Subject: Spraying quadcopter for small and steep fields

Hello,

We supply spraying equipment to contractors and growers' co-operatives. Many of their fields are too steep, wet or small for a tractor, so we want to offer a battery-powered spraying quadcopter. We expect to sell 2,000 a year.

It has to carry 30 litres (30 kg) of spray. Ready to fly, with its battery and an empty tank, it may weigh 45 kg. It should hover for six minutes with a full tank, on the 14-cell packs that our charging stations take (51.8 V, 30 Ah, about 10 kg). For gusts we want a total thrust of at least 1.7 times the full weight. With the rotors turning, it must stay within 3 m by 3 m.

Between fields it travels in a pickup. One person must be able to fold it by hand, to no more than 1.1 m long, 1.0 m wide and 0.9 m high. Whatever folds must stay locked at full thrust.

We need at least 14 L/min of spray in total. The pilot must be able to change the drop size in flight, from about 100 to 400 microns, and to see how much liquid is left. It flies planned rows to within a few centimetres and has to notice obstacles ahead.

The tank and the battery are exchanged in the field without tools, and a full tank must come off without spilling. A hard bounce or a roll-over, say 3 g, must not throw either of them out.

Spray mist gets everywhere and the machines are hosed down every evening, so the electronics have to stand that for years.

Please tell us what you propose, and where you see weak points.

Regards

The designer's answer:

## What has to be lifted and held

I budget 40 kg with battery and empty tank. With 30 kg of liquid that is 70 kg, or 687 N, and each rotor hovers at 172 N. The other load cases are full thrust on an arm, a 3 g landing, and 3 g upward on the tank and the battery.

## The choices that shape the aircraft

| Question | Option that loses | Choice |
|---|---|---|
| Rotor size | 0.9 m folds smaller. Hover power rises with 1/diameter: 10.4 × 1.092 / 0.9 = 12.6 kW, which leaves 5.9 minutes | 1,092 mm |
| Fold | Upright pins put both arms of a side at one height. One pair must then hinge further out, by at least the 45 mm half-width of a motor base and the 25 mm of a tube: 140 mm more width | Pins leaning 14° |
| Arm lock | A plain locking pin needs play: 0.1 mm at 60 mm from the hinge is 1.1 mm at the rotor, and it hammers | Sprung over-centre latch |
| Drop size | Pressure nozzles set it by orifice and pressure, so a large change needs other tips | Spinning discs, set by speed |
| Tank | Straps carry weight past the scales | Tank rests on load cells, with locks that don't touch it |

## Rotors and flying time

The shafts stand 1,520 mm apart across and 1,338 mm along. The swept size is 2,612 × 2,430 mm.

A direct-drive outrunner needs no gearbox in the mist. At 70 kg it turns at 2,550 rpm and needs 8.3 N m, which is its rated torque. At 3,600 rpm it gives 340 N for 16.5 N m, its peak. Hovering takes 2.6 kW a motor, 10.4 kW in all. The pack holds 51.8 V × 30 Ah = 1,554 Wh; 80 % of that lasts 7.2 minutes.

In glass-filled nylon I estimate that the blades would flutter at 4,300 rpm or more, but at only 3,600 to 4,000 once it is wet and soft, which touches top speed. They are therefore a carbon-filled polyphthalamide, which stays stiff when wet. They are 11.3 mm thick at the eye. So thick a section would void in one shot, so a spar is moulded first and the blade over it. I estimate the pull on the eye at 6.5 kN at 3,600 rpm. Each blade turns on a 14 mm bush between friction washers, so it folds by hand.

## Arms that fold past each other

The leaning pins send the front arms back and down, and the rear arms forward and up, through 119°. The tubes of one side then lie parallel with their axes about 150 mm apart, each in a sprung clip. The covers set the folded length: 487 + 430 = 917 mm. The stowed blades set about 0.84 m of width, and the raised rear hubs about 0.77 m of height.

The arm is a 50 × 46 mm carbon tube. At the mouth of its head it sees 340 N × 567 mm = 193 N m; over 3,480 mm³ that is 55 MPa.

## Keeping a rear arm open at full thrust

The lean has a price: lift tries to fold the rear arms. About the pin it makes 340 N × 0.662 m × sin 14° = 54.5 N m, and the motor's reaction adds 16 N m. The latch pulls 59.6 mm from the pin, so it needs 70.5 / 0.0596 = 1.18 kN.

Four packs of five disc springs hold 1.8 kN on the stud, so the faces stay shut. The thinnest section, the stud's 3 mm neck, then carries 1,800 / 7.07 = 255 MPa. The handle passes 1.4 mm beyond dead centre and rests on the head. A spring catch snaps over it, since the latch must not depend on 1.4 mm alone. A reed switch reports each shut handle.

## A tank that floats and still can't leave

Three load cells carry the tank, and their saddles alone locate it sideways and fore and aft. A 3 g landing puts 34 × 3 = 102 kg on them, more than their rated 3 × 30 = 90 kg. Their maker must confirm that overload, and 1,000 N sideways on a saddle, or stronger cells must go in. Upward, the pin of an index plunger in each side beam stands in a groove of the tank, with 1.5 mm of float, so weighing is undisturbed.

Tank, pumps and liquid weigh 34 kg: 1,000 N at 3 g. The pins sit off the centre of mass, so I allow 700 N each. Bending is 700 N × 15 mm / 170 mm³ = 62 MPa; 303 stainless yields at some 190 MPa.

The pumps ride under the tank, and their drain plugs reach 57 mm below its floor. Four feet of HDPE pipe, 32 × 3 mm and 70 mm long, are welded to the floor, so that a full tank stands without a cradle on firm ground. Two self-sealing hose couplings and one cable plug free it. The battery slides down two rails onto floating contacts, under one clasp whose barb is undercut by 15°, so that a pull draws it shut.

## Liquid to the discs

Two pumps give 8 L/min each at 1.5 bar, through 8 × 6 mm hose inside the rear tubes. The liquid cools each disc's motor before it drops on the disc.

Throwing 0.133 kg/s off a 39 mm radius takes 0.1 N m, the motor's rated torque, at only about 4,700 rpm. Faster discs at full flow use its short-time reserve, which ends near 14,000 rpm. These motors must give way to ones rated for 100-micron drops at full flow; tests must first find that speed, and their cooling jackets, leads and fuses may have to grow.

## Standing on rough ground

At 3 g, level, each of four feet takes 70 × 9.81 × 3 / 4 = 515 N. The foot's middle lies 88 mm from the leg's lower corner: 45 N m over 770 mm³, or 59 MPa in the 25 × 2 mm tube.

## Pieces, materials and processes

At 2,000 a year, dies and moulds pay.

| Pieces | Material | Process, and what it asks |
|---|---|---|
| Side beams, hinge brackets, arm heads, leg mounts | 6061-T6 | Forged with about 1 to 3° of draft, joints machined |
| Cross beams | 6061-T6 | Extruded I section with screw ports |
| Legs, crossbars | 6061-T6 tube | Bent; sawn |
| Deck, battery tray, sensor and radar plates | 5052-H32 | Laser cut, bent where needed |
| Motor bases, tube clamps, handles, controller covers | A380 | Die cast, thin drafted walls |
| Latch pins, studs | 420 stainless | Turned |
| Blades and spars | PPA-CF30 | Injection moulded |
| Tees, clips, nozzle stalks | PA6-GF30 | Injection moulded |
| Covers and pans | PC-ABS | Injection moulded, 2.5 mm walls |
| Tank | HDPE | Rotationally moulded, 4 mm wall; grooves run along the mould's pull |
| Filler lid | PP | Injection moulded |
| Feet, arm seals | EPDM | Moulded rubber |

Motors, speed controllers, carbon tubes, the pipe for the tank's feet, pumps, flow meter, load cells, plungers, battery, camera, radar and navigation modules are bought.

## Wires, water and compass

Each motor draws 2,600 / 51.8 = 50 A in a hover. The front motors' leads follow their own side beams, away from the compass. Cables cross the hinges in braid and enter the frame through slit rubber seals. The covers have lapped seams, skirts, and inner walls on foam tape behind the hinge openings. Two antennas stand 294 mm apart in posts on the nose; the radar is clipped to the front crossbar.

## Building and servicing it

1. Join side and end beams, then fit the hinge brackets while a straight driver reaches their screws. The bay beams follow.
2. Fit landing gear, boards and lower covers.
3. Build each arm on the bench, hang it, close its seal round the cables and plug them in.
4. Fit nozzles, tank, tank locks, upper covers and propellers. The battery must come last, so that no motor can start under a fitter's hands. The model's order still has it before the propellers, and must be changed.

The filter comes out with the drain plug under the tank.

## Check against the brief

| Target | Verdict |
|---|---|
| 30 L | Estimated 35 L to the brim; to be tested by filling |
| 45 kg ready to fly | Not yet shown: I estimate 40 kg, or about 41.3 kg if wiring comes on top; to be weighed with the stronger disc motors, switches and grips |
| 6 minutes' hover, full | 7.2 minutes calculated; to be tested. Fit of your packs is open |
| Thrust 1.7 × weight | 1,360 / 687 = 1.98 by calculation, provided that the pack gives 568 A |
| 3 × 3 m flying | Met: 2.61 × 2.43 m |
| 1.1 × 1.0 × 0.9 m folded, by hand | Size met: about 0.92 × 0.84 × 0.77 m; effort for one person to be tried |
| Locked at full thrust | Preload met by calculation: 1.8 kN against 1.18 kN; latch pins to be pull-tested |
| 14 L/min | 16 L/min by pump rating; to be tested |
| 100 to 400 microns | Not yet met at full flow: fine drops exceed the disc motor's rated torque; drop sizes to be tested |
| Liquid left, row accuracy, obstacles | Sensors fitted; to be tested |
| Exchange without tools, no spilling | Not yet met with a full tank, which has no grips. No tools needed: knobs, hand plugs and self-sealing couplings; spilling to be tested |
| 3 g on tank and battery | Not yet met: the rotors can start with a lock pin drawn. Pins that are home hold by calculation; load cells' overload to be confirmed, tank wall and clasp (294 N) to be tested |
| Mist and hosing | To be tested |

Weak points that remain:
- **Blade flutter:** a whirl test comes before release, with soaked blades and to well past 3,600 rpm. Their polyphthalamide costs more than glass-filled nylon and takes knocks less well.
- **Motor torque:** a hover with a full tank uses all of the rated torque. It eases as the tank empties. At 41.3 kg it would take 8.3 × 71.3 / 70 = 8.45 N m, which calls for motors with a higher rating; at 40 kg their heat in a full hover is to be tested.
- **Battery packs:** full thrust draws 4 × 7,350 W / 51.8 V = 568 A for seconds. Please tell us whether your packs give that, and whether your stations take the case as drawn, with its grooves, ledges and plug. If not, the pack or the aircraft's rails, clasp and socket must change.
- **Tank locks:** no sensor watches them, so they belong in the check before flight. A switch on each must keep the rotors from starting until its pin is home. The switch, the way of its lead and an input for it have to be worked out, as every socket on both boards is taken. A 3 g blow probably leaves a small dent in the groove.
- **Tank off the aircraft:** full, its centre of mass lies about 295 mm above the ground and 75 mm inside the edge of the rear feet. It tips beyond about 14°, so it belongs on level ground. Each foot presses on its narrow rim with 83 N / 273 mm² = 0.3 MPa, which wet soil doesn't bear, and 13 mm down the pumps' drain plugs touch. In a soft field it needs a board under it. It must also get grips for two people, as it weighs 34 kg. Their place has to be worked out: the folded arms lie close beside the tank, and the filler lid swings over its top.
- **Folding order:** blades are laid back first, and the front arms fold before the rear ones.

The model that follows doesn't have the stronger disc motors, the lock switches or the grips yet. All three hold up its release: the disc motors decide a target, the others someone's safety.

design.py (build123d, millimetres) builds the pieces and their assembly, and ends with product, the parts list, where each made piece names the folder of its shop programs. Its other words: bodies: what moves as one, the first standing still; joins: how the copies of a body hold; joints: a tree, each at 0 in the pose drawn; holds_by: the pair that keeps a setting, or hand, or load; stops: copies that meet at the end of a range; loops: pins that close a linkage; followers: pushed along until they touch; order: each copy with the way it comes from, and how far; show: about six seconds of the product at work; limbs: a latch, tab or flap that bends as part of its piece; carries: the load of its use; yearly: how many are made in a year; spec: the ratings, loads, sizes and flows of such a product; drives: what moves each axis; tools: tool points with their payload; balances: it walks, flies, swims or balances; harnesses: wires and cables with their ends, holds and runs, cut to length. Part 1 of 5:

FILE: design.py
"""Agricultural spraying quadcopter, 30 litres: folding arms, lift-out tank, two spinning-disc nozzles."""
import functools
import math

from build123d import *


# ---- Layout. The nose points to -y. Corners in motor order: (side, end)
CORNERS = [(-1, -1), (1, -1), (1, 1), (-1, 1)]
SIDES = (1, -1)
MOTOR_X, MOTOR_Y, ARM_Z = 760, 669, 505
ARM_SWEEP, ARM_LENGTH = 30, 662  # from the hinge's butt face to the rotor shaft
HINGE_ROLL, FOLD = 14, 119  # the leaning pins send the front arms down and the rear arms up
TUBE_D, TUBE_WALL, TUBE_START, TUBE_SHORT = 50, 2, 40, 97
DRAFT, FORGE_DRAFT, WALL = 1.5, 3, 2.5
CORNER_R, RIB_R = WALL / 2, 0.4  # inside corners of mouldings: between walls; at the roots of ribs and round a screw's seat
SHUT_OFF = 3  # the least lean of faces on which a mould's halves shut
TAP_DRILL = {3: 2.5, 4: 3.3, 5: 4.2, 6: 5}
PITCH = {3: 0.5, 4: 0.7, 5: 0.8, 6: 1}
CLEAR = {3: 3.4, 4: 4.5, 5: 5.5, 6: 6.6}

# ---- Arm hinge: x along the arm from the butt face, y toward the pin, z along the pin
PIN_Y, PIN_D, PIN_LENGTH, PIN_HEAD_D, PIN_HEAD_H, PIN_PLAY = 25, 8, 78, 13, 3, 0.05
KNUCKLE_R, KNUCKLE_HALF, FORK_IN, FORK_OUT = 9.5, 29, 30.1, 37.5
HINGE_BUSH_D, HINGE_BUSH_LENGTH, THRUST_D, THRUST_T = 10, 9.5, 15, 1  # flanged bushes to ISO 3547
FORK_FLOOR, FORK_BACK, FORK_R, FORK_FLAT, FORK_RELIEF = -17.5, 6, 6.5, -19, 8
BRACKET_DEPTH, BRACKET_HALF, CABLE_BORE = 34, 30, 38
BRACKET_BOLTS = [(y, z) for y in (-20, 21) for z in (-18, 18)]
BRACKET_DOWELS, DOWEL_D, DOWEL_LENGTH, DOWEL_PROUD = (-26, 26), 4, 12, 5
WAY_FLARE = 2  # the cable ways open out toward the butt faces
HEAD_LENGTH, HEAD_BLOCK, HEAD_PARTING, HEAD_HALF, HEAD_FLAT, HEAD_DRAFT = 95, 62, 29, 30, 13, 1.2
HEAD_BORE, HEAD_WAY, TUBE_SCREW_X, TUBE_SCREW_PAD = 50.2, 44.5, 52, 31.7
HANDLE_ROOM = [(HEAD_PARTING, -46), (HEAD_PARTING, -29), (23, -21), (-2, -8), (-2, -46)]
HANDLE_ROOM_HALF = 18
# Over-centre latch: the stud pulls from the long pin in the bracket to the short pin in the handle
LONG_PIN, HANDLE_PIVOT, STUD_ANGLE = (-8, -34.4), (26, -37), -2  # shut, the stud lies 1.4 past the pivot
LONG_PIN_LENGTH, SHORT_PIN_LENGTH, PIN_FLAT, LONG_FLAT_W, SHORT_FLAT_W = 23, 17, 3, 9.5, 10.5
STUD_AF, STUD_LENGTH, STUD_THREAD, STUD_SLOT, SLOT_FLOOR = 6, 75, 6, 9, -14
# Four packs of five nested disc springs under the stud's screw give 0.5 at the preload of 1.8 kN; full throttle asks 1.2 kN
SPRING_PACKS, SPRING_NESTED, SPRING_BORE, SPRING_D, SPRING_T, SPRING_FREE, SPRING_CONE = 4, 5, 4.2, 10, 0.6, 0.85, 0.12  # EN 16983; the cone as fitted
PACK_FITTED = SPRING_NESTED * SPRING_T + SPRING_CONE
STUD_TAKE_UP = 2  # between stud and short pin: room for the springs' travel and for setting the screw
LINK = STUD_LENGTH + 2 * PIN_FLAT + STUD_TAKE_UP
SHORT_PIN = (LONG_PIN[0] + LINK * math.cos(math.radians(STUD_ANGLE)), LONG_PIN[1] + LINK * math.sin(math.radians(STUD_ANGLE)))
PIVOT_D, PIVOT_LENGTH, LUG_HALF = 5, 12, 12.5
HANDLE_BACK, HANDLE_RIM, HANDLE_REST, HANDLE_HALF, HANDLE_TIP, HANDLE_WALL = -46.5, -31.5, -30.5, 17, 132, 3.2
HANDLE_SLOT, HANDLE_SLOT_END, HANDLE_RIB, HANDLE_RIB_END, HANDLE_BRIDGE, TONGUE_TIP, TONGUE_HALF = 11.2, 99.5, 9, 116, 6, 95.5, 2
# Safety catch: a leaf on the head stands in the handle's slot and snaps over its tongue. From its screw, on the head's pad
SAFETY_X, SAFETY_HOLE, SAFETY_FOOT, SAFETY_REACH, SAFETY_H, SAFETY_TAB, SAFETY_LEAN = 91.5, 3.2, 4.5, 5.5, 20, 6, 35
SAFETY_T, SAFETY_W, SAFETY_BEND, SAFETY_WINDOW, SAFETY_WINDOW_W, SAFETY_OPEN = 0.4, 9, 1.6, (5.5, 16.8), 4.6, 10
SAFETY_STOP, SAFETY_LUG_L, SAFETY_LUG_H, SAFETY_LUG_HALF = 1, 2.5, 2, 3.2  # two lugs in the handle's slot stop the pressed leaf just clear of the tongue
SENSOR_SCREWS, SENSOR_Y = (-28, -20), -43
SENSOR_PLATE_T, REED_X, REED_Y, REED = 3, 41.5, 19, (23, 14, 6)
REED_SCREWS = [(REED_X + s * 7, REED_Y + 10.5) for s in SIDES]
MAGNET_AT, MAGNET_D, MAGNET_T = (50, -41), 4, 2

# ---- Frame
FRAME_HALF, FRAME_H, CHORD, WING_T, BEAM_CUTTER = 178, 70, 7, 7, 16
FRAME_TOP, FRAME_LOW = ARM_Z + FRAME_H / 2, ARM_Z - FRAME_H / 2
EDGE_BREAK, WINDOW_BREAK, TAB_R = 0.3, 0.5, 2  # the side beams are handled: milled chamfers round top and bottom, forged ones at the windows, round ends
BAY_HALF, POST_HALF, END_HALF, TAB_X, FRAME_END = 156, 140, 112, 132, 384
BAY_Y, END_Y, PORT_Z, BEAM_W, WEB = 238, 373, 24, 20, 3
DIVIDER_Y, DIVIDER_Z, DIVIDER_D = 69, 526, 12
GROMMET_X, GROMMET_HOLE, PORT_HOLE = 124, 25, 18
SEAL_LENGTH, SEAL_GRIP, SEAL_SLIT, FRONT_BUNDLE, REAR_BUNDLE = 30, 7, 0.6, 13, 16.2
TRUSS = [[(-48, -28), (48, -28), (0, 25)], [(8, 28), (62, 28), (62, 8), (28, 8)], [(76, -28), (103, -28), (103, 28), (76, 28)],
         [(119, -28), (176, -28), (119, 21)], [(125, 28), (184, 28), (184, -23)]]
POCKETS = [(192, 230), (246, 361)]
CELL_X, CELL_Y, CELL_SCREWS = 167, 5, (-40, -30, 30, 40)
SADDLE_HALF, SADDLE_REACH, TANK_PLAY = 12, 23, 2  # only the cells' saddles stop the tank: 3 to each side, 2 fore and aft
CLIP_Y, CLIP_W, CLIP_JAW, CLIP_SCREWS, CLIP_FOOT = 120, 36, 2.7, (-42, -56), 4
CLIP_BEADS, CLIP_TIP = ((11.5, 22.8), (16, -19.8)), 19  # the tube leaves 7 degrees outward, and lifts each jaw by 3.6
CLIP_R, CLIP_END, CLIP_KNEE, CLIP_ROOT, CLIP_OPEN = TUBE_D / 2 + 0.2, -63, -20, 7, 6.5
DECK_T, DECK_HALF, DECK_NOSE, DECK_SCREW_X = 3, 70, -446, 62
TRAY_T, TRAY_HALF, TRAY_FLOOR, TRAY_Y, TRAY_W, TRAY_BEND = 3, 124, 358, 150, 100, 3
TRAY_SCREWS, RAIL_SCREWS = (126, 150, 174), (385, 445)
RAIL_W, RAIL_T, RAIL_TOP = 20, 15, 550
BATTERY, BATTERY_LOW, GROOVE_FLARE = (232, 140, 258), 362, (5, 8, 30)  # the grooves' mouths open out sideways and fore and aft
BATTERY_PAD, BATTERY_PAD_X = (20, 80, 6), 85  # foam, squeezed by a third: it holds the pack up against the clasp
CLASP_H, CLASP_BARB, CLASP_TAB, CLASP_TIP_W, CLASP_SCREW_Y = 50, 2.4, 42, 10, 5  # one clasp, so that one hand is left for the handle
CLASP_HOOK = 15  # barb and ledge are undercut by this angle, so that a pull on the pack draws the clasp shut
SOCKET_HALF, SOCKET_SHOULDER, SOCKET_SCREW_X, TONGUE, TONGUE_TOP = 40, 570.5, 48, (66, 10), 594
PLUG_FLOAT, HOOD_LOW, HOOD_HALF, SOCKET_GASKET = 1.5, 577, 44, (76, 18)  # the pack's contacts float by this much each way
CONTACT_SPAN, CONTACT_H = (8, 30), 12
FOAM_T, FOAM_FITTED, FOAM_CORNER = 3, 2, 2

# ---- Landing gear
LEG_D, LEG_WALL, LEG_BEND, LEG_SPLAY, LEG_RAKE = 25, 2, 55, 10, 8
SKID_X, FOOT_D, FOOT_L, FOOT_Y, LEG_TOP = 232, 48, 44, 212, 458
MOUNT_X, MOUNT_FLANGE, MOUNT_LOW = 156, 10, 420
MOUNT_SCREWS = [(x, y) for x in (147, 170) for y in (-28, 28)]
BAR_D, BAR_WALL, BAR_Z, BAR_FRONT, BAR_REAR, BAR_BOLT_X = 18, 1.5, 210, 351, 322, 152
TEE_GAP, TEE_WEB, TEE_SEAT, TEE_SCREWS = 0.3, 4, 12.5, [(-23, 15), (-18, -15)]
RADAR, RADAR_Z, RADAR_PLATE_T, RADAR_CLIP_X, RADAR_CLIP_DROP, RADAR_SCREW = (68, 26, 42), 235, 3, 28, 17, (20, 240)

# ---- Drive: x outward along the arm from the rotor shaft, z up from the tube's axis
BASE_R, BASE_TOP, BASE_WALL, BASE_NOSE, NECK_HALF, NECK_END, CLAMP_GAP = 45, 29, 3, 47, 29, -150, 1
SADDLES, LAMP_WAY, NECK_BORE = (-101, -124), 16, TUBE_D + 0.6
KEY_X, KEY_D = SADDLES[1], 4.5  # a peg on the saddle stands in a hole of the tube: it sets the rotor upright and at its radius
CLAMP_CORE = (6, 27, 35, 9)  # each of the clamp's ears is cored out between its screws, and drains
CLAMP_SCREWS = [(x, y) for x in (-113, -135) for y in (-32, 32)]
CAP_SCREWS = [(x, y) for x in (-14, 14) for y in (-35, 35)]
MOTOR_SCREWS = [(x, y) for x in (-22, 22) for y in (-22, 22)]
ESC_COVER_SCREWS = [(x, y) for x in (-74, -141) for y in (-22, 22)]
ESC_SCREWS = [(-112, -13), (-112, 13)]
ESC_X, ESC_SIZE, ESC_COVER = -107, (80, 35, 18), (94, 60)
CAP_DEPTH, CAP_FLOOR, CLAMP_EAR, CLAMP_ROOT_R, CLAMP_HALF, CLAMP_X = 36, 4, 13, 5, 38, (-142, -106)
LENS_D, LENS_H, LENS_SCREWS, LAMP_D, BOARD_T = 52, 24, [(-14, 9), (14, 9)], 44, 1.6
MOTOR_D, MOTOR_FOOT_D, STATOR_D, STATOR_H, STATOR_Z, SLOTS, POLES = 118, 104, 111, 15, 50, 36, 42
BELL_LOW, BELL_TOP, HUB_Z, SHAFT_D, BEARING_Z = 45, 75, 81, 15, (32, 58)
FLUX_RING_T, FLUX_RING_TOP, AIR_GAP, POLE_GAP = 1.8, 70, 0.4, 1.7  # the bell's wall is a steel ring, which carries the magnets' flux
PLATE_T, PLATE_W, BLADE_BOLT, SPACER_D, SPACER_H, PILOT_D = 4, 32, 40, 32, 13, 8
# The bolt clamps both plates on a bush; the blade turns on this, between washers that a wave washer presses
BUSH_D, BLADE_WASHER_D, BLADE_WASHER_T, SHIM_T = 14, 28, 0.5, 1
WAVE_RING, WAVE_GAP, WAVE_FREE = (15, 28), 0.7, 1.5  # 25 to 42 N over the stack's scatter; drawn as the ring that its waves fill
SHOULDER_D, SHOULDER_LENGTH, SHOULDER_THREAD = 8, 20, 11  # ISO 7379; its tip and nut end in a window of the bell
ROOT_R, ROOT_T = 20, SPACER_H - 2 * BLADE_WASHER_T - WAVE_GAP
HUB_TOP, HUB_THREAD = HUB_Z + 2 * PLATE_T + SPACER_H, 11
HUB_SCREWS = [(x, y) for x in (-8, 8) for y in (-7, 7)]
PROP_D, PROP_ANGLE, STOWED_ANGLE = 1092, (55, 52, -58, -58), {-1: 72, 1: -82}
# Blade sections: radius, leading edge, trailing edge, thickness, pitch angle, camber, rise.
# They are solid and thickest near the quarter chord, which keeps flutter above the top speed under load; the tips turn up.
BLADE = [(52, 18, -18, 10.8, 0, 0, 0), (70, 19, -23, 11, 4, 0, 0), (97, 23, -38, 10, 12, 1.5, 1), (135, 28, -52, 9.5, 14, 3, 2),
         (200, 28, -50, 8.6, 12.8, 3.2, 2.5), (290, 24, -43, 7.2, 10.8, 3, 3.5), (380, 20, -35, 5.6, 9.1, 2.5, 4.5), (460, 16, -28, 4.1, 7.6, 2, 5.5),
         (515, 12, -23, 2.9, 6.8, 1.2, 7), (PROP_D / 2, 3, -17, 1.8, 6, 0.5, 12)]
BLADE_EDGE = 0.8  # the trailing edge is rounded off at this thickness, so that it fills
# So thick a section would void in one shot: a spar with the eye's sleeve is moulded first, and the blade over it in the same polyphthalamide
SPAR, SPAR_SHARE, SPAR_COVER, SLEEVE_D = BLADE[:8], 0.4, 3.5, 20
SPAR_SECTION = (SPAR_SHARE, (0.07, 0.68), 0.5)  # share of the thickness, stretch of the chord, bluntness of the edges
PIP_D, PIP_ROWS, PIP_CHORD = 3, (BLADE[4], BLADE[6]), (0.2, 0.55)  # pips centre the spar in the second mould

# ---- Nozzle: z as on the drive
NOZZLE_X, STALK_D, STALK_CONE, STALK_END, STALK_FLANGE = -8, 32, -170, -192, 5.5
NOZZLE_SCREWS = [(x, y) for x in (-15, 15) for y in (-15, 15)]
STALK_DRAIN = 5  # behind the hose, level with the motor's top: no liquid stands round the motor's plug
JACKET_D, JACKET_SPIGOT, JACKET_TOP, JACKET_LOW, JACKET_BORE, JACKET_FLOOR, JACKET_OUTLET = 45, 39.8, -183, -245, 28, -240, 16
JACKET_TAPER = (39, -240)
JACKET_SCREW_Z, JACKET_SCREW_ANGLES, FEED_Z, FEED_FLAT, FEED_FLAT_W = -187.5, (60, 180, 300), -222, 19, 17
ELBOW_THREAD, ELBOW_PITCH, ELBOW_AXIS, ELBOW_REACH = 9.73, 0.907, 11, 23.5  # G1/8
HOSE_D, HOSE_NOTCH, ELBOW_X = 8, (-168, -124), NOZZLE_X + FEED_FLAT + ELBOW_AXIS
DISC_D, DISC_LOW, DISC_RIBS, DISC_HUB, DISC_SHAFT = 78, -262, 24, 13, 6

# ---- Covers. Facets: ("side", plan point, plan point, height, lean), ("slope", (y, z), (y, z)), ("bevel", (x, z), (x, z))
SEAM_Z, COVER_R = 506, 4
FLOOR_Z = FRAME_LOW - WALL
NOSE_SKIRT, TAIL_SKIRT = ("slope", (-253, 506), (-257, 574)), ("slope", (223, 506), (226, 582))
HOOD = [("slope", (-487, 506), (-483, 534)), ("slope", (-483, 534), (-450, 560)), ("slope", (-450, 560), (-325, 578)),
        ("side", (80, -487), (90, -300), 540, 3), ("slope", (-290, 506), (-292, 580))]
CREST = [("slope", (-345, 570), (-274, 596)), ("slope", (-274, 596), (-256, 596)), ("slope", (-257, 506), (-260, 596)),
         ("side", (83, -335), (114, -272), 576, 38), ("bevel", (122, 506), (120, 570)), ("slope", (-362, 506), (-360, 570))]
WINGS = [("side", (80, -455), (138, -428), 506, 4), ("slope", (-460, 506), (-456, 550)), ("slope", (-430, 551), (-256, 574)),
         ("side", (140, -425), (168, -300), 548, 55), ("side", (141, -428), (166, -300), 506, 3), NOSE_SKIRT]
PODS = [("side", (148, -432), (179, -402), 506, 3), ("bevel", (180, 506), (178, 550)),
        ("slope", (-430, 549), (-256, 552)), ("slope", (-258, 506), (-260, 550)), ("slope", (-431, 506), (-429, 550))]
CHIN = [("slope", (-487, 506), (-480, FLOOR_Z)), ("side", (82, -487), (92, -300), 506, -8), ("slope", (-480, FLOOR_Z + 1), (-400, FLOOR_Z + 1)),
        ("slope", (-410, 506), (-412, FLOOR_Z))]
JAW = [("side", (80, -455), (138, -428), 506, -14), ("slope", (-460, 506), (-450, FLOOR_Z)), ("side", (141, -428), (166, -300), 506, -8),
       ("slope", (-450, FLOOR_Z), (-200, FLOOR_Z)), ("slope", (-200, 506), (-202, FLOOR_Z))]
CHEEKS = [("side", (148, -432), (179, -402), 506, -4), ("bevel", (180, 506), (179, 480)), ("bevel", (179, 480), (135, 470)),
          ("slope", (-430, 470), (-256, 470)), ("slope", (-380, 506), (-382, 470)), ("slope", (-431, 506), (-425, 470))]
TAIL = [("slope", (430, 506), (426, 540)), ("slope", (426, 540), (370, 572)), ("slope", (370, 572), (226, 582)), TAIL_SKIRT,
        ("side", (80, 430), (146, 398), 506, 4), ("bevel", (150, 506), (148, 552)), ("bevel", (148, 554), (104, 582))]
TAIL_PAN = [("slope", (430, 506), (420, FLOOR_Z)), ("side", (80, 430), (146, 398), 506, -12), ("bevel", (150, 506), (142, FLOOR_Z)),
            ("slope", (420, FLOOR_Z), (200, FLOOR_Z)), ("slope", (200, 506), (202, FLOOR_Z))]
HINGE_WINDOW_Y, PAN_HALF, PAN_EDGE, PAN_WING = 396, 131, 230, (275, 326)
# Against spray and washing: lapped seams, skirts over the bay beams, and curtain walls that stand on foam tape behind the hinge windows
LIP_H, LIP_IN, LIP_PLAY, SKIRT_Z, CURTAIN_T, CURTAIN_IN, TAPE_W, LEAD_NOTCH = 2, 1.4, 0.2, 527, 1.5, 2, 6, 546.5
LATCH_LEAD_X, CELL_LEAD_X, FRONT_CELL_LEAD_X, DECK_LEG = 134, 118, -21, 52
POST_AT, POST_D, POST_TOP = (147, -300), 34, 595
SCOOP = (104, 124, -312, 561)  # a blind scoop in each wing: its sides, its back and its floor
COVER_SCREW_X, NOSE_SCREW_Y, PAN_SCREW_X, TAIL_SCREW_X = 120, -438, 80, 100
HOSE_PORT, TANK_CABLE_PORT, RADAR_PORT = (98, 288), (0, 300), (116, -278)
CAMERA, CAMERA_Y, CAMERA_Z, CAMERA_PIVOT_Y, CAMERA_LUG, CAMERA_LAMP_X = (94, 34, 41), -469, 491, -424, 25, 31
CAMERA_SHEET, CAMERA_SCREWS = 1.5, (-428, -418)

# ---- Boards and modules
FRONT_BOARD, FRONT_BOARD_Y, FRONT_STANDOFF = (128, 112), -324, 5
FRONT_BOARD_HOLES = [(x, y) for x in (-46, 46) for y in (-35, 50)]
REAR_BOARD, REAR_BOARD_RISE, REAR_BOARD_T, REAR_STANDOFF = (176, 94), 15, 2.4, 12
REAR_BOARD_HOLES = [(x, y) for x in (-62, 62) for y in (-13, 13)]
MODULES = {"Flight controller": ((0, 26), (66, 44, 18)), "RTK module": ((0, -12), (66, 24, 18)), "Receiver": ((0, -40), (66, 24, 15))}
MODULE_SCREW_X, MODULE_POCKET = 28, (14, 8, 11)  # the pocket takes the board's 8.5 socket and the module's own pin header
FRONT_SOCKETS = {"J1": (-1, -10), "J2": (-1, 26), "J3": (1, 26), "J4": (-1, 10), "J5": (1, 10), "J6": (-1, 44), "J7": (1, 44), "J8": (-1, -32), "J9": (1, -10), "J10": (1, -32)}
LINK_PEG = (4.6 - FRONT_BOARD[0] / 2, FRONT_SOCKETS["J1"][1])  # of its Micro-Fit socket
MOTOR_TERMINALS, TERMINAL_Y, TERMINAL_H = {1: 76, 2: -76, 3: -22, 4: 22}, 11, 8
TERMINALS = [(x, y) for x in MOTOR_TERMINALS.values() for y in (TERMINAL_Y, -TERMINAL_Y)]
TAIL_D, TAIL_PITCH, SOCKET_POLE, LUG_T = 1.8, 4.4, (22, 48), 1.2
TERMINAL_TAILS = [(x * TAIL_PITCH, y * TAIL_PITCH) for x in (0, -1, 1) for y in (0, -1, 1)]
SOCKET_TAILS = [(x * TAIL_PITCH, y * TAIL_PITCH) for x in (0, -1, 1, -2, 2, -3, 3) for y in (0, -1, 1, -2, 2)]
VOLTS, MOTOR_AMPS, PHASE_AMPS, NOZZLE_AMPS, PUMP_AMPS = 51.8, 50, 67, 4, 1.35

# ---- Tank
TANK_WALL, TANK_R, TANK_SEAT, TANK_LOW, TANK_Y = 4, 12, 556, 205, -80
TANK_FRONT, TANK_STOP = SADDLE_REACH + TANK_PLAY - BAY_Y, CELL_Y - SADDLE_HALF - TANK_PLAY
SHOULDER = [("slope", (-250, TANK_SEAT), (70, TANK_SEAT)), ("slope", (-250, 680), (70, 680)), ("bevel", (181, 556), (181, 655)), ("bevel", (181, 655), (155, 686)),
            ("slope", (-252, 556), (-252, 621)), ("slope", (-252, 621), (-226, 650)), ("slope", (-226, 650), (-140, 686)), ("slope", (70, 556), (70, 660)),
            ("slope", (70, 660), (44, 686)), ("side", (92, -252), (181, -178), 600, 0), ("side", (92, -252), (181, -178), 640, 52), ("side", (181, 46), (157, 70), 600, 0)]
TRUNK = [("slope", (-250, 600), (70, 600)), ("slope", (-250, TANK_LOW), (70, TANK_LOW)), ("bevel", (141, 556), (141, 251)), ("bevel", (141, 251), (117, 205)),
         ("slope", (TANK_FRONT, 556), (TANK_FRONT, 300)), ("slope", (TANK_FRONT, 280), (-176, 205)), ("slope", (56, 556), (56, 205)),
         ("side", (100, TANK_FRONT), (141, -160), 400, 0), ("side", (141, 34), (119, 56), 400, 0)]
BELLY = [("slope", (-226, 350), (-226, 312)), ("slope", (-226, 350), (-212, 386)), ("slope", (-226, 312), (-182, 222)), ("slope", (-150, 556), (-150, 205)),
         ("side", (100, -226), (122, -170), 400, 0), ("slope", (-250, 420), (70, 420)), ("slope", (-250, 216), (70, 216))]
STOPS = [("slope", (TANK_STOP, 600), (TANK_STOP, 549)), ("slope", (TANK_STOP, 549), (TANK_STOP - 20, 520)), ("slope", (-110, 600), (-110, 500)), ("slope", (-250, 580), (70, 580)),
         ("bevel", (153, 600), (153, 540)), ("bevel", (153, 540), (133, 510)), ("slope", (-250, 505), (70, 505))]  # they butt on the side cells' saddles
SADDLE = (39, 662, 53, 680)  # the groove across the top: half width and height at its floor and at its rim
RECESS_HALF, RECESS_FLOOR, RECESS_STEP, RECESS_TOP = 32, -207, 408, 530
NECK_AT, NECK_LEAN, NECK_R, NECK_H, FILLER_D = (107, TANK_Y, 697), 8, 47, 16, 74
LID_R, LID_LOW, LID_TOP, LID_PIN, LID_PIN_D, GASKET_T, CATCH_X = 51, 21.5, 34, (-56, 30), 3, 3, 54
GASKET_SQUEEZE, VENT_STEM, VENT_HOLES, VENT_HOLE_D, VENT_CIRCLE = 1, 3.2, 6, 3, 7
SUMP_R, SUMP_LOW, OUTLET_D, PUMP_Z, PUMP_FACE, PUMP_SPIGOT, PUMP_OUT_X = 25, 160, 30, 181, 36, 16, 52
PORT_D, PORT_FACE, PORT_DEPTH = 21, 34, 9  # each pump's spigot floats in a rubber bush
PLUG_THREAD, PLUG_PITCH, PLUG_CORE, PLUG_LENGTH, PLUG_R, PLUG_H, PLUG_RING = 33.25, 2.309, 30.5, 9, 21, 8, (35, 2)  # G1 drain plug, which carries the filter
COUPLING_THREAD, COUPLING_PITCH, COUPLING_LENGTH, NIPPLE_LENGTH = 13.16, 1.337, 18, 24  # G1/4 self-sealing couplings
PUMP_HOSE_D, PUSH_IN = 12, 16
PUMP_SCREWS = [(s * 88, TANK_Y + y) for s in SIDES for y in (-29, 29)]
METER_Y, METER_L, METER_REACH, GAUGE_AT, NUT_FLANGE = 14, 44, 30, (0, -34), 1
METER_BACK = METER_Y + METER_L / 2
METER_SCREWS = [(s * 80, METER_Y) for s in SIDES]
# Feet of pipe (bore, outside, length): off the aircraft the tank stands on them, 13 clear of the pumps' drain plugs
TANK_FOOT, TANK_FEET = (26, 32, 70), [(s * 90, y) for s in SIDES for y in (-148, -20)]
# Tank locks: an index plunger in each side beam stands in a groove of the tank, clear all round, so that only the load cells carry it
LOCK_Y, LOCK_Z, LOCK_FLOAT = -56, 495, 1.5  # the float is what the tank can rise
LOCK_TIE_Y, LOCK_TIE_Z = -73, 519  # a tie beside each lock holds the motor's leads above it
LOCK_THREAD, LOCK_PITCH, LOCK_LENGTH, LOCK_PIN_D, LOCK_TRAVEL = 20, 1.5, 33, 12, 15
LOCK_AF, LOCK_HEX, LOCK_KNOB_D, LOCK_KNOB_H = 22, 10, 33, 32
LOCK_LEDGE = LOCK_Z - LOCK_PIN_D / 2 - LOCK_FLOAT
LOCK_GROOVE_FLOOR, LOCK_GROOVE_W, LOCK_GROOVE_LEAN, LOCK_GROOVE_R, LOCK_LIP_R = 125, 18, 15, 3, 6  # the upper flank leans, to drain and to leave the mould

X, Y, Z = Vector(1, 0, 0), Vector(0, 1, 0), Vector(0, 0, 1)
ON = (Align.CENTER, Align.CENTER, Align.MIN)
CUT = Mode.SUBTRACT


def sin(angle):
    return math.sin(math.radians(angle))


def cos(angle):
    return math.cos(math.radians(angle))


def tan(angle):
    return math.tan(math.radians(angle))


# ---- Frames of reference
def hinge_plane(side, end):
    out = Vector(side * cos(ARM_SWEEP), end * sin(ARM_SWEEP), 0)
    to_pin = Vector(side * sin(ARM_SWEEP), -end * cos(ARM_SWEEP), 0) * cos(HINGE_ROLL) + Z * (end * sin(HINGE_ROLL))
    return Plane(Vector(side * MOTOR_X, end * MOTOR_Y, ARM_Z) - out * ARM_LENGTH, out, out.cross(to_pin))


def drive_plane(side, end):
    return Plane((side * MOTOR_X, end * MOTOR_Y, ARM_Z), hinge_plane(side, end).x_dir, Z)


def clip_plane(side, end):
    """On the folded tube's axis: x outward, y away from the frame's mid height."""
    hinge = hinge_plane(side, end)
    along = hinge.x_dir * cos(FOLD) + hinge.y_dir * sin(FOLD)
    root = hinge.from_local_coords((PIN_Y * sin(FOLD), PIN_Y * (1 - cos(FOLD)), 0))
    return Plane(root + along * ((end * CLIP_Y - root.Y) / along.Y), X * side, Vector(0, along.Y, along.Z) * side)


def leg_axis(side, end):
    """The top of a leg and the way down it."""
    top = Vector(side * (SKID_X - (LEG_TOP - FOOT_D / 2) * tan(LEG_SPLAY)), end * BAY_Y, LEG_TOP)
    return top, Vector(side * sin(LEG_SPLAY) * cos(LEG_RAKE), end * sin(LEG_RAKE), -cos(LEG_SPLAY) * cos(LEG_RAKE))


def on_leg(side, end, z):
    top, down = leg_axis(side, end)
    return top + down * ((z - top.Z) / down.Z)


def tee_plane(side, end):
    """Where leg and crossbar meet: x outward along the bar, y up."""
    return Plane(on_leg(side, end, BAR_Z), X * side, (X * side).cross(-leg_axis(side, end)[1]))


def facing(at, way):
    """The place of a screw, nut or pin whose own z points that way."""
    return Plane(Vector(at), z_dir=Vector(way)).location


HINGES = [hinge_plane(*c) for c in CORNERS]
DRIVES = [drive_plane(*c) for c in CORNERS]
NOZZLES = [Plane(d.from_local_coords((NOZZLE_X, 0, 0)), d.x_dir, Z) for d in DRIVES[2:]]
NECK = Plane(NECK_AT, (cos(NECK_LEAN), 0, -sin(NECK_LEAN)), (sin(NECK_LEAN), 0, cos(NECK_LEAN)))
LENS_SEAT = Plane((BASE_NOSE, 0, 0), Y, (cos(DRAFT), 0, sin(DRAFT)))
SENSOR_SEAT = Plane((0, SENSOR_Y, 0), (cos(FORGE_DRAFT), -sin(FORGE_DRAFT), 0), (-sin(FORGE_DRAFT), -cos(FORGE_DRAFT), 0))
REST_X = SHORT_PIN[0] - 6.5  # where the shut handle's ribs meet the head's pad
SAFETY_SEAT = Plane((SAFETY_X, HANDLE_REST + (SAFETY_X - REST_X) * tan(HEAD_DRAFT), 0), (cos(HEAD_DRAFT), sin(HEAD_DRAFT), 0), (sin(HEAD_DRAFT), -cos(HEAD_DRAFT), 0))
FRONT_BOARD_SEAT = Plane((0, FRONT_BOARD_Y, FRAME_TOP + DECK_T + FRONT_STANDOFF), X, Z)
REAR_BOARD_SEAT = Plane((0, BAY_Y + WEB / 2 + REAR_STANDOFF, ARM_Z), -X, Y)
CLIP_REACH = clip_plane(1, 1).origin.X - FRAME_HALF
BAR_Y, TEE_X = on_leg(1, 1, BAR_Z).Y, on_leg(1, 1, BAR_Z).X
RADAR_PLATE_Y = -BAR_Y - BAR_D / 2 - 1


# ---- Features that many pieces share
def peg(at, along, d, length, draft=0, mode=Mode.ADD):
    """A round boss or hole from at, narrowing by its draft."""
    seat, tip = Plane(Vector(at), z_dir=Vector(along)), d / 2 - length * tan(draft)
    add(Solid.make_cone(d / 2, tip, length, seat) if draft else Solid.make_cylinder(d / 2, length, seat), mode=mode)


def outline(points, r=0, plane=Plane.XY):
    with BuildSketch(plane) as sketch:
        area = sum(a[0] * b[1] - a[1] * b[0] for a, b in zip(points, [*points[1:], points[0]]))
        Polygon(*(points if area > 0 else points[::-1]), align=None)
        if r:
            fillet(sketch.vertices(), r)
    return sketch.sketch


def pad(plane, x0, x1, y0, y1, height, r=0, draft=0, mode=Mode.ADD):
    """A rectangular pad or pocket on a plane, with round corners, narrowing by its draft."""
    extrude(outline([(x0, y0), (x1, y0), (x1, y1), (x0, y1)], r, plane), height, taper=draft, mode=mode)


def level(z):
    return Plane.XY.offset(z)


def turned(points, mode=Mode.ADD, at=Plane.XY):
    """A profile of (radius, z) revolved about the plane's z."""
    revolve(outline(points, plane=Plane(at.origin, at.x_dir, -at.y_dir)), Axis(at.origin, at.z_dir), mode=mode)


def hole(at, along, d, depth, **more):
    return dict(at=Vector(at), along=Vector(along).normalized(), d=d, depth=depth, **more)


def tapped(at, along, size, thread, depth=None):
    return hole(at, along, TAP_DRILL[size], depth or thread + 3 * PITCH[size] + 1.5, tap=size, tap_depth=thread)


def reamed(at, along, d, depth):
    return hole(at, along, round(d - 0.2, 1), depth, ream=d)


def drill(holes):
    """Drilled holes with their points; threads are plain at the major diameter."""
    for h in holes:
        r, point, start = h.get("ream", h["d"]) / 2, 0.3 * h["d"], -1
        major = [(h["tap"] / 2, start), (h["tap"] / 2, h["tap_depth"]), (r, h["tap_depth"])] if "tap" in h else [(r, start)]
        turned([(0, start), *major, (r, h["depth"] - point), (0, h["depth"])], CUT, Plane(h["at"], z_dir=h["along"]))


def faceted(facets, inside, r, inset=0):
    """The body between flat facets and their mirror images in x, with edges of radius r; inset gives the room inside a wall."""
    body = Solid.make_box(600, 1200, 600, Plane((-300, -600, 150)))
    for kind, a, b, *lean in facets:
        if kind == "side":
            at, normal = Vector(*a, lean[0]), Vector(b[1] - a[1], a[0] - b[0], 0).normalized()
            normal = normal * math.copysign(cos(lean[1]), normal.X) + Z * sin(lean[1])
        elif kind == "slope":
            at, normal = Vector(0, *a), Vector(0, b[1] - a[1], a[0] - b[0]).normalized()
        else:
            at, normal = Vector(a[0], 0, a[1]), Vector(b[1] - a[1], 0, a[0] - b[0]).normalized()
        normal *= math.copysign(1, normal.dot(at - Vector(inside)))
        at -= normal * r
        for side in (1,) if kind == "slope" else SIDES:
            body = body.split(Plane((side * at.X, at.Y, at.Z), z_dir=(side * normal.X, normal.Y, normal.Z)), Keep.BOTTOM)
    return body.solid().offset_3d(None, r - inset, kind=Kind.ARC)


def creases(part, longer=0):
    """The edges at which two faces meet in an inside corner, from the longest down."""
    beside, found = {}, []
    for face in part.faces():
        for edge in face.edges():
            beside.setdefault(edge, []).append(face)
    for edge, faces in beside.items():
        if len(faces) == 2 and edge.length > longer:
            one, other = (face.normal_at(edge @ 0.5) for face in faces)
            if one.cross(other).dot(edge % 0.5) < -sin(3):
                found.append(edge)
    return sorted(found, key=lambda edge: [round(v, 2) for v in (-edge.length, *(edge @ 0.5))])


def make_ring(bore, outside, thickness):
    with BuildPart() as ring:
        Cylinder(outside / 2, thickness, align=ON)
        Cylinder(bore / 2, thickness, align=ON, mode=CUT)
    return ring.part


# ---- Covers; these are screwed
def wells(spots, inset):
    """Screw wells (x, y, seat height, diameter) sunk from above; in the room they stand as bosses."""
    for x, y, z, d in spots:
        with BuildPart() as well:
            peg((x, y, z + WALL - inset), Z, d + 1.6 * inset, 50, -DRAFT)
            if not inset:
                fillet(well.edges().sort_by(Axis.Z)[0], RIB_R)
        add(well.part, mode=CUT)


NOSE_WELLS = [*[(s * COVER_SCREW_X, -END_Y, FRAME_TOP, 11) for s in SIDES], (0, NOSE_SCREW_Y, FRAME_TOP + DECK_T, 6.5)]
TAIL_WELLS = [(s * x, y, FRAME_TOP, 11) for x, y in ((COVER_SCREW_X, END_Y), (TAIL_SCREW_X, BAY_Y)) for s in SIDES]


@functools.cache
def nose_top_half(inset=0, blend=CORNER_R):
    with BuildPart() as body:
        for facets, y in ((WINGS, -350), (HOOD, -400), (CREST, -290), (PODS, -350)):
            add(faceted(facets, (0, y, 520), COVER_R, inset))
        split(bisect_by=level(SEAM_Z - inset))
        split(bisect_by=Plane.YZ)
        if blend:
            fillet(creases(body.part), blend)
        with BuildPart() as post:
            peg((*POST_AT, FRAME_TOP), Z, POST_D + 2 - 2 * inset, POST_TOP - FRAME_TOP - inset, DRAFT)
            fillet(post.edges().sort_by(Axis.Z)[-1], COVER_R - inset)
        if blend:
            fillet(creases(body.part), blend)
        with BuildPart(mode=CUT) as scoop:
            x0, x1, back, floor = SCOOP
            pad(level(floor - inset), x0 - inset, x1 + inset, -366, back + inset, 20, 2 + inset, -3)
            fillet(scoop.edges().group_by(Axis.Z)[0], CORNER_R + inset)
        wells(NOSE_WELLS, inset)
    return body.part


@functools.cache
def nose_pan_body(inset=0):
    with BuildPart() as body:
        for facets, y in ((JAW, -350), (CHIN, -450), (CHEEKS, -400)):
            add(faceted(facets, (0, y, 490), COVER_R, inset))
        split(bisect_by=level(SEAM_Z + inset), keep=Keep.BOTTOM)
        fillet(creases(body.part), CORNER_R + inset)
    return body.part


@functools.cache
def tail_top_body(inset=0):
    with BuildPart() as body:
        add(faceted(TAIL, (0, 330, 520), 2 * COVER_R, inset))
        split(bisect_by=level(SEAM_Z - inset))
        half = HOOD_HALF + 3 + inset  # a step for the battery's hood, which drains into the bay and presses the socket's gasket
        pad(level(SOCKET_SHOULDER + FOAM_FITTED + WALL - inset), -half, half, 200, BAY_Y + 15 + inset, 20, 4 + inset, -3, CUT)
        wells(TAIL_WELLS, inset)
    return body.part


@functools.cache
def tail_pan_body(inset=0):
    with BuildPart() as body:
        add(faceted(TAIL_PAN, (0, 330, 490), 2 * COVER_R, inset))
        split(bisect_by=level(SEAM_Z + inset), keep=Keep.BOTTOM)
    return body.part


def lip(pan_body, play=0):
    """The inner half of a pan's wall stands up inside the cover's."""
    sheet = outline([(200 * x, 500 * y) for x, y in CORNERS], plane=level(SEAM_Z))
    with BuildPart() as ring:
        extrude((pan_body(LIP_IN - play) & sheet).face(), LIP_H + play, Z)
        if not play:
            extrude((pan_body(WALL) & sheet).face(), LIP_H, Z, mode=CUT)
    return ring.part


def behind_hinge(x, inward=TAPE_W / 2):
    """A point of the tape or the curtain, just inside the face that carries the hinge."""
    return x, wing_y(x, inward)


def curtain_line(end, inward=TAPE_W / 2):
    """On the right side beam, from the skirt outward; at the tail the cover's own wall stands on the first part."""
    return [(POST_HALF + 1, 225.5), (147, 225.5), behind_hinge(147, inward)] if end > 0 else [(POST_HALF - 2, 257), (146, 265), (170, 265), behind_hinge(170, inward)]


def cover_tape(end):
    with BuildPart() as tape:
        extrude(bent_strip([(x, end * y) for x, y in [*curtain_line(end), behind_hinge(COVER_SCREW_X + 7.5)]], TAPE_W, 1, level(-FOAM_T / 2)), FOAM_T, Z)
    return tape.part


def curtains(body, end):
    """They close the hinge windows, run into the screw wells, and go on beyond the frame down to the seam."""
    line = [*curtain_line(end, CURTAIN_IN)[-1 if end > 0 else 0:], behind_hinge(COVER_SCREW_X + 4, CURTAIN_IN), (COVER_SCREW_X, END_Y + 3), (COVER_SCREW_X, 460)]
    with BuildPart() as walls:
        for side in SIDES:
            extrude(bent_strip([(side * x, end * y) for x, y in line], CURTAIN_T, 1.5, level(SEAM_Z)), 80, Z, taper=-0.5)
        pad(level(SEAM_Z), -200, 200, end * 200, end * (FRAME_END + 1.5), FRAME_TOP + FOAM_FITTED - SEAM_Z, draft=DRAFT, mode=CUT)
        x, y = behind_hinge(LATCH_LEAD_X)
        for side in SIDES:
            peg((side * x, end * y, FRAME_TOP), Z, 6, LEAD_NOTCH - FRAME_TOP, 5, CUT)
        add(body, mode=Mode.INTERSECT)
    return walls.part


def cover_openings(end, window_top):
    for side in SIDES:  # windows for the hinges
        pad(level(SEAM_Z - 1), side * (POST_HALF - 1.5), side * 200, end * HINGE_WINDOW_Y, end * 200, window_top + 1 - SEAM_Z, draft=DRAFT, mode=CUT)
    pad(level(SEAM_Z - 1), -200, 200, end * 270, end * 200, SKIRT_Z + 1 - SEAM_Z, draft=DRAFT, mode=CUT)


def make_nose_cover():
    with BuildPart() as cover:
        add(nose_top_half())
        add(nose_top_half(WALL), mode=CUT)
        fillet(creases(cover.part), CORNER_R)
        cover_openings(-1, 546)
        add(curtains(nose_top_half(WALL / 2, blend=0), -1))
        fillet(creases(cover.part, longer=10), RIB_R)
        mirror(about=Plane.YZ)
        add(lip(nose_pan_body, LIP_PLAY), mode=CUT)
        legs = [(s * (DECK_LEG + DECK_HALF) / 2, DECK_HALF - DECK_LEG + 2, FRAME_TOP + DECK_T + 0.5) for s in SIDES]
        for x, wide, top in legs + [(x, 8, LEAD_NOTCH - 2) for x in (-CELL_LEAD_X, FRONT_CELL_LEAD_X, CELL_LEAD_X)]:  # the deck and the cells' leads pass the skirt
            pad(level(SKIRT_Z), x - wide / 2, x + wide / 2, -262, -250, top - SKIRT_Z, draft=DRAFT, mode=CUT)
        notch = CAMERA[0] / 2 + 2
        extrude(outline([(-notch - 2, 470), (notch + 2, 470), (notch, 514), (-notch, 514)], 13, Plane.XZ.offset(470)), 30, mode=CUT)
        for x, y, z, d in NOSE_WELLS:
            peg((x, y, z - 1), Z, CLEAR[4 if x else 3], WALL + 2, mode=CUT)
    return cover.part


def pan_shell(body, end):
    """A lower cover's floor runs on under the frame, where its walls are left out; it drains through its cable bushes."""
    add(body())
    add(body(WALL), mode=CUT)
    add(partitions(body, end, SEAM_Z))
    fillet(creases(solid()), RIB_R)
    add(lip(body))
    for side in SIDES:
        pad(level(SEAM_Z + 3), side * (PAN_HALF - 1), side * 200, end * HINGE_WINDOW_Y, end * 180, -47, draft=DRAFT, mode=CUT)
        pad(level(FRAME_LOW), side * (PAN_HALF - 4), side * (POST_HALF + 2), end * PAN_WING[0], end * PAN_WING[1], -WALL)
        for y in (BAY_Y, END_Y):
            peg((side * PAN_SCREW_X, end * y, FLOOR_Z - 1), Z, CLEAR[4], WALL + 2, mode=CUT)
    pad(level(SEAM_Z + 3), -200, 200, end * PAN_EDGE, end * 180, -47, draft=DRAFT, mode=CUT)
    add(partitions(body, end, SEAM_Z + LIP_H))


def partitions(body, end, top):
    """The pan's share of the curtains, up to a height."""
    with BuildPart() as walls:
        for x in (-COVER_SCREW_X, COVER_SCREW_X):
            pad(level(SEAM_Z + LIP_H), x - CURTAIN_T / 2, x + CURTAIN_T / 2, end * (FRAME_END + 1.5), end * 460, FLOOR_Z - SEAM_Z - LIP_H, draft=-0.5)
        add(body(LIP_H), mode=Mode.INTERSECT)
        split(bisect_by=level(top), keep=Keep.BOTTOM)
    return walls.part


def make_nose_pan():
    with BuildPart() as pan:
        pan_shell(nose_pan_body, -1)
        pad(level(SEAM_Z + 3), -CAMERA[0] / 2 - 3, CAMERA[0] / 2 + 3, -500, -432, -47, 3, DRAFT, CUT)
        peg((*RADAR_PORT, FLOOR_Z - 1), Z, PORT_HOLE, WALL + 2, mode=CUT)
    return pan.part


def make_tail_cover():
    with BuildPart() as cover:
        add(tail_top_body())
        add(tail_top_body(WALL), mode=CUT)
        # the two wells beside the skirt take a rib's radius: a larger one would leave a lump there
        fillet([e for e in creases(cover.part) if math.dist((abs(e.center().X), e.center().Y), (TAIL_SCREW_X, BAY_Y)) > 12], CORNER_R)
        cover_openings(1, FRAME_TOP + FOAM_FITTED)
        add(curtains(tail_top_body(WALL / 2), 1))
        fillet(creases(cover.part, longer=10), RIB_R)
        add(lip(tail_pan_body, LIP_PLAY), mode=CUT)
        x, y = (size / 2 + 0.5 for size in TONGUE)
        pad(level(SOCKET_SHOULDER), -x, x, BAY_Y - y, BAY_Y + y, 10, 2.5, mode=CUT)  # only the socket's tongue passes the roof
        for x, y, z, d in TAIL_WELLS:
            peg((x, y, z - 1), Z, CLEAR[4], WALL + 2, mode=CUT)
    return cover.part


def make_tail_pan():
    with BuildPart() as pan:
        pan_shell(tail_pan_body, 1)
        for x, y in [TANK_CABLE_PORT, *[(s * HOSE_PORT[0], HOSE_PORT[1]) for s in SIDES]]:
            peg((x, y, FLOOR_Z - 1), Z, PORT_HOLE, WALL + 2, mode=CUT)
    return pan.part


# ---- Tank
def lock_groove(side, inset):
    """The section of the groove that runs along each side, in the mould's pull; the lock's pin catches its lower flank."""
    floor, ledge, top = LOCK_GROOVE_FLOOR - inset, LOCK_LEDGE - inset, LOCK_LEDGE + LOCK_GROOVE_W + inset * tan(45 - LOCK_GROOVE_LEAN / 2)
    corners = [(BAY_HALF, ledge), (floor, ledge), (floor, top), (BAY_HALF, top + (BAY_HALF - floor) * tan(LOCK_GROOVE_LEAN))]
    return outline([(side * x, z) for x, z in corners], LOCK_GROOVE_R + inset, Plane.XZ)


@functools.cache
def tank_body(inset=0):
    with BuildPart() as body:
        add(faceted(TRUNK, (0, -80, 400), TANK_R, inset))
        add(faceted(BELLY, (0, -180, 330), TANK_R, inset))
        add(faceted(STOPS, (0, -60, 550), TANK_WALL + 3, inset))
        fillet(body.edges(Select.NEW), 2 + inset)
        half, floor = RECESS_HALF + 0.62 * inset, RECESS_FLOOR + inset  # the recess down the front passes the front load cell
        with BuildPart(mode=CUT):  # and runs out in a ramp below its saddle
            extrude(outline([(-half, floor), (half, floor), (half + 20, floor - 40), (-half - 20, floor - 40)], 5 + inset, level(TANK_LOW)), 420)
            split(bisect_by=Plane((0, floor, RECESS_TOP + inset * tan(15)), z_dir=(0, cos(30), sin(30))), keep=Keep.BOTTOM)
        step = Plane((0, floor - 1, 0), X, Y)
        pad(step, 2 - half, half - 2, -RECESS_STEP + 0.5 * inset, -TANK_SEAT + 30 - 0.5 * inset, 6, 9 + 0.7 * inset, 40, CUT)
        with BuildPart() as shoulder:
            add(faceted(SHOULDER, (0, -80, 600), TANK_R, inset))
            x0, z0, x1, z1 = SADDLE
            x0, x1, z0, z1 = x0 + 0.49 * inset, 2 * x1 - x0 + 0.49 * inset, z0 - inset, 2 * z1 - z0 - inset
            extrude(outline([(-x0, z0), (x0, z0), (x1, z1), (-x1, z1)], 6 + inset, Plane.XZ), 300, both=True, mode=CUT)
        with BuildPart() as neck:
            r, top = NECK_R - inset, NECK_H - inset
            turned([(0, -50), (r + 24, -50), (r + 24, -32), (r + 3, -4 - inset / 2), (r, -1 - inset / 2), (r, top), (0, top)], at=NECK)
            fillet(neck.faces().sort_by(Axis.Z)[-1].edges(), 4 - 0.6 * inset)
        seat = body.faces().filter_by(Axis.Z).filter_by_position(Axis.Z, TANK_SEAT - 1, TANK_SEAT + inset + 1)[0]
        fillet(seat.inner_wires()[0].edges(), 1 + inset)
        for side in SIDES:
            extrude(lock_groove(side, inset), BAY_Y, both=True, mode=CUT)
            fillet(body.edges(Select.NEW), LOCK_LIP_R - inset)
    return body.part


TANK_HOLES = [hole(NECK.from_local_coords((0, 0, NECK_H)), -NECK.z_dir, FILLER_D, 30), hole((0, TANK_Y, TANK_LOW), Z, OUTLET_D, 20),
              hole((*GAUGE_AT, TANK_LOW), Z, 14, 10), *[hole((x, y, TANK_LOW), Z, 6, 8) for x, y in PUMP_SCREWS + METER_SCREWS]]

def make_tank():
    with BuildPart() as tank:
        add(tank_body())
        add(tank_body(TANK_WALL), mode=CUT)
        drill(TANK_HOLES)
    return tank.part


COLLAR_HOLES = [hole((LID_PIN[0], -14, LID_PIN[1]), Y, LID_PIN_D - 0.1, 30)]
LID_HOLES = [hole((LID_PIN[0], -9, LID_PIN[1]), Y, LID_PIN_D + 0.2, 20)]
COLLAR_TOP, CATCH_LOW, CATCH_T, CATCH_HALF, CATCH_BARB, CATCH_RAMP, CATCH_OPEN = NECK_H + GASKET_T + 2, -4, 2.8, 17, 2.6, 8, 6


def make_filler_collar(moulded=False):
    with BuildPart() as collar:
        seat = NECK_H + GASKET_T
        turned([(NECK_R + 0.25, 0), (LID_R - 0.5, 0), (LID_R - 1, COLLAR_TOP), (NECK_R - 2.5, COLLAR_TOP), (NECK_R - 2.5, seat), (NECK_R, seat)])
        for side in SIDES:  # hinge lugs
            pad(Plane.XY, LID_PIN[0] - 7, LID_PIN[0] + 3.5, side * 9, side * 13.3, LID_PIN[1] + 3.5, 1, 0.6)
            pad(Plane.XY, LID_PIN[0], -NECK_R, side * 9.5, side * 13, NECK_H, draft=1)
            pad(Plane.XY, -4, 4, side * (NECK_R + 1), side * (LID_R + 0.5), NECK_H, 1, 1)
        lip = [(NECK_R + 1, 0), (CATCH_X + CATCH_BARB, 0), (CATCH_X + CATCH_BARB, 0.8), (CATCH_X - 1.5, CATCH_RAMP), (NECK_R + 1, CATCH_RAMP)]
        extrude(outline(lip, plane=Plane.XZ), 6, both=True)
        if not moulded:
            drill(COLLAR_HOLES)
    return collar.part


def catch_window():
    with BuildPart() as window:
        pad(Plane.XY, CATCH_X + 0.2, CATCH_X + 8, -6.7, 6.7, LID_TOP + 1, draft=-SHUT_OFF)
    return window.part


def make_filler_lid(moulded=False):
    with BuildPart() as lid:
        under, press = LID_TOP - WALL, NECK_H + GASKET_T - GASKET_SQUEEZE
        turned([(0, LID_TOP), (LID_R - 2, LID_TOP), (LID_R - 0.3, LID_TOP - 2), (LID_R, LID_LOW), (LID_R - 2.2, LID_LOW), (LID_R - 2.5, under),
                (43.3, under), (43, press), (41.3, press), (41, under), (0, under)])
        for side in SIDES:
            pad(level(LID_LOW), LID_PIN[0] - 4, 1.5 - LID_R, side * 5, side * 8.7, LID_TOP - LID_LOW, 1, 1)
            pad(level(LID_LOW), -5, 5, side * (LID_R - 2), side * (LID_R + 2.2), LID_TOP - LID_LOW, 1, 1)  # finger grips
        pad(level(under), LID_R - 6, CATCH_X + CATCH_T, -CATCH_HALF, CATCH_HALF, WALL)
        pad(level(under), CATCH_X, CATCH_X + CATCH_T, -CATCH_HALF, CATCH_HALF, CATCH_LOW - under, draft=0.6)  # a springy loop hooks under the collar's lip
        add(catch_window(), mode=CUT)
        with BuildSketch(level(under)):  # 16 litres of air a minute come in past the umbrella valve
            Circle(VENT_STEM / 2)
            with PolarLocations(VENT_CIRCLE, VENT_HOLES):
                Circle(VENT_HOLE_D / 2)
        extrude(amount=WALL, mode=CUT)
        if not moulded:
            drill(LID_HOLES)
    return lid.part


GASKET_BORE, GASKET_D = 81, 2 * NECK_R - 0.4


def make_filler_gasket():
    return make_ring(GASKET_BORE, GASKET_D, GASKET_T)


def sump_body(inset=0):
    with BuildPart() as body:
        r = SUMP_R - inset
        if inset:
            lean = [(PLUG_CORE / 2 - 1, SUMP_LOW), (PLUG_CORE / 2 - 0.8, SUMP_LOW + PLUG_LENGTH), (r - 1, SUMP_LOW + PLUG_LENGTH + 1), (r - 0.5, TANK_LOW)]
        else:
            lean = [(PLUG_R, SUMP_LOW), (PLUG_R + 0.2, SUMP_LOW + 5), (r - 0.2, SUMP_LOW + PLUG_LENGTH), (r, PUMP_Z), (r - 0.4, TANK_LOW)]
        turned([(0, SUMP_LOW), *lean, (0, TANK_LOW)])
    return body.part


SUMP_HOLES = [hole((0, 0, SUMP_LOW), Z, PLUG_CORE, 30, tap=PLUG_THREAD, tap_depth=PLUG_LENGTH + 6, pitch=PLUG_PITCH)]


def make_sump(moulded=False):
    with BuildPart() as sump:
        add(sump_body())
        for side in SIDES:
            peg((0, 0, PUMP_Z), X * side, PORT_D + 2 * WALL, PORT_FACE)
        add(sump_body(WALL), mode=CUT)
        for side in SIDES:
            peg((side * PORT_FACE, 0, PUMP_Z), X * -side, PORT_D, 18, 0.5, CUT)
        if not moulded:
            drill(SUMP_HOLES)
    return sump.part


# ---- Frame
def wing_y(x, inward=0):
    """Where the face that carries a hinge bracket crosses x."""
    foot = hinge_plane(1, 1).from_local_coords((-BRACKET_DEPTH - inward, 0, 0))
    return foot.Y + (foot.X - x) / tan(ARM_SWEEP)


def both_ends(half):
    return [*half, *[(x, -y) for x, y in half[::-1]]]


def side_beam_edges(stock=0):
    """The rear half of the beam in plan: its outer and its inner edge, from the middle to the end."""
    outer = [(FRAME_HALF, wing_y(FRAME_HALF, -stock)), (TAB_X, wing_y(TAB_X, -stock)), (TAB_X, FRAME_END - 1)]
    inner = [(BAY_HALF, 188), (POST_HALF - stock, 203 + stock), (POST_HALF - stock, 307 + 1.7 * stock), (END_HALF - stock, 355 + 1.7 * stock), (END_HALF - stock, FRAME_END)]
    return outer, inner
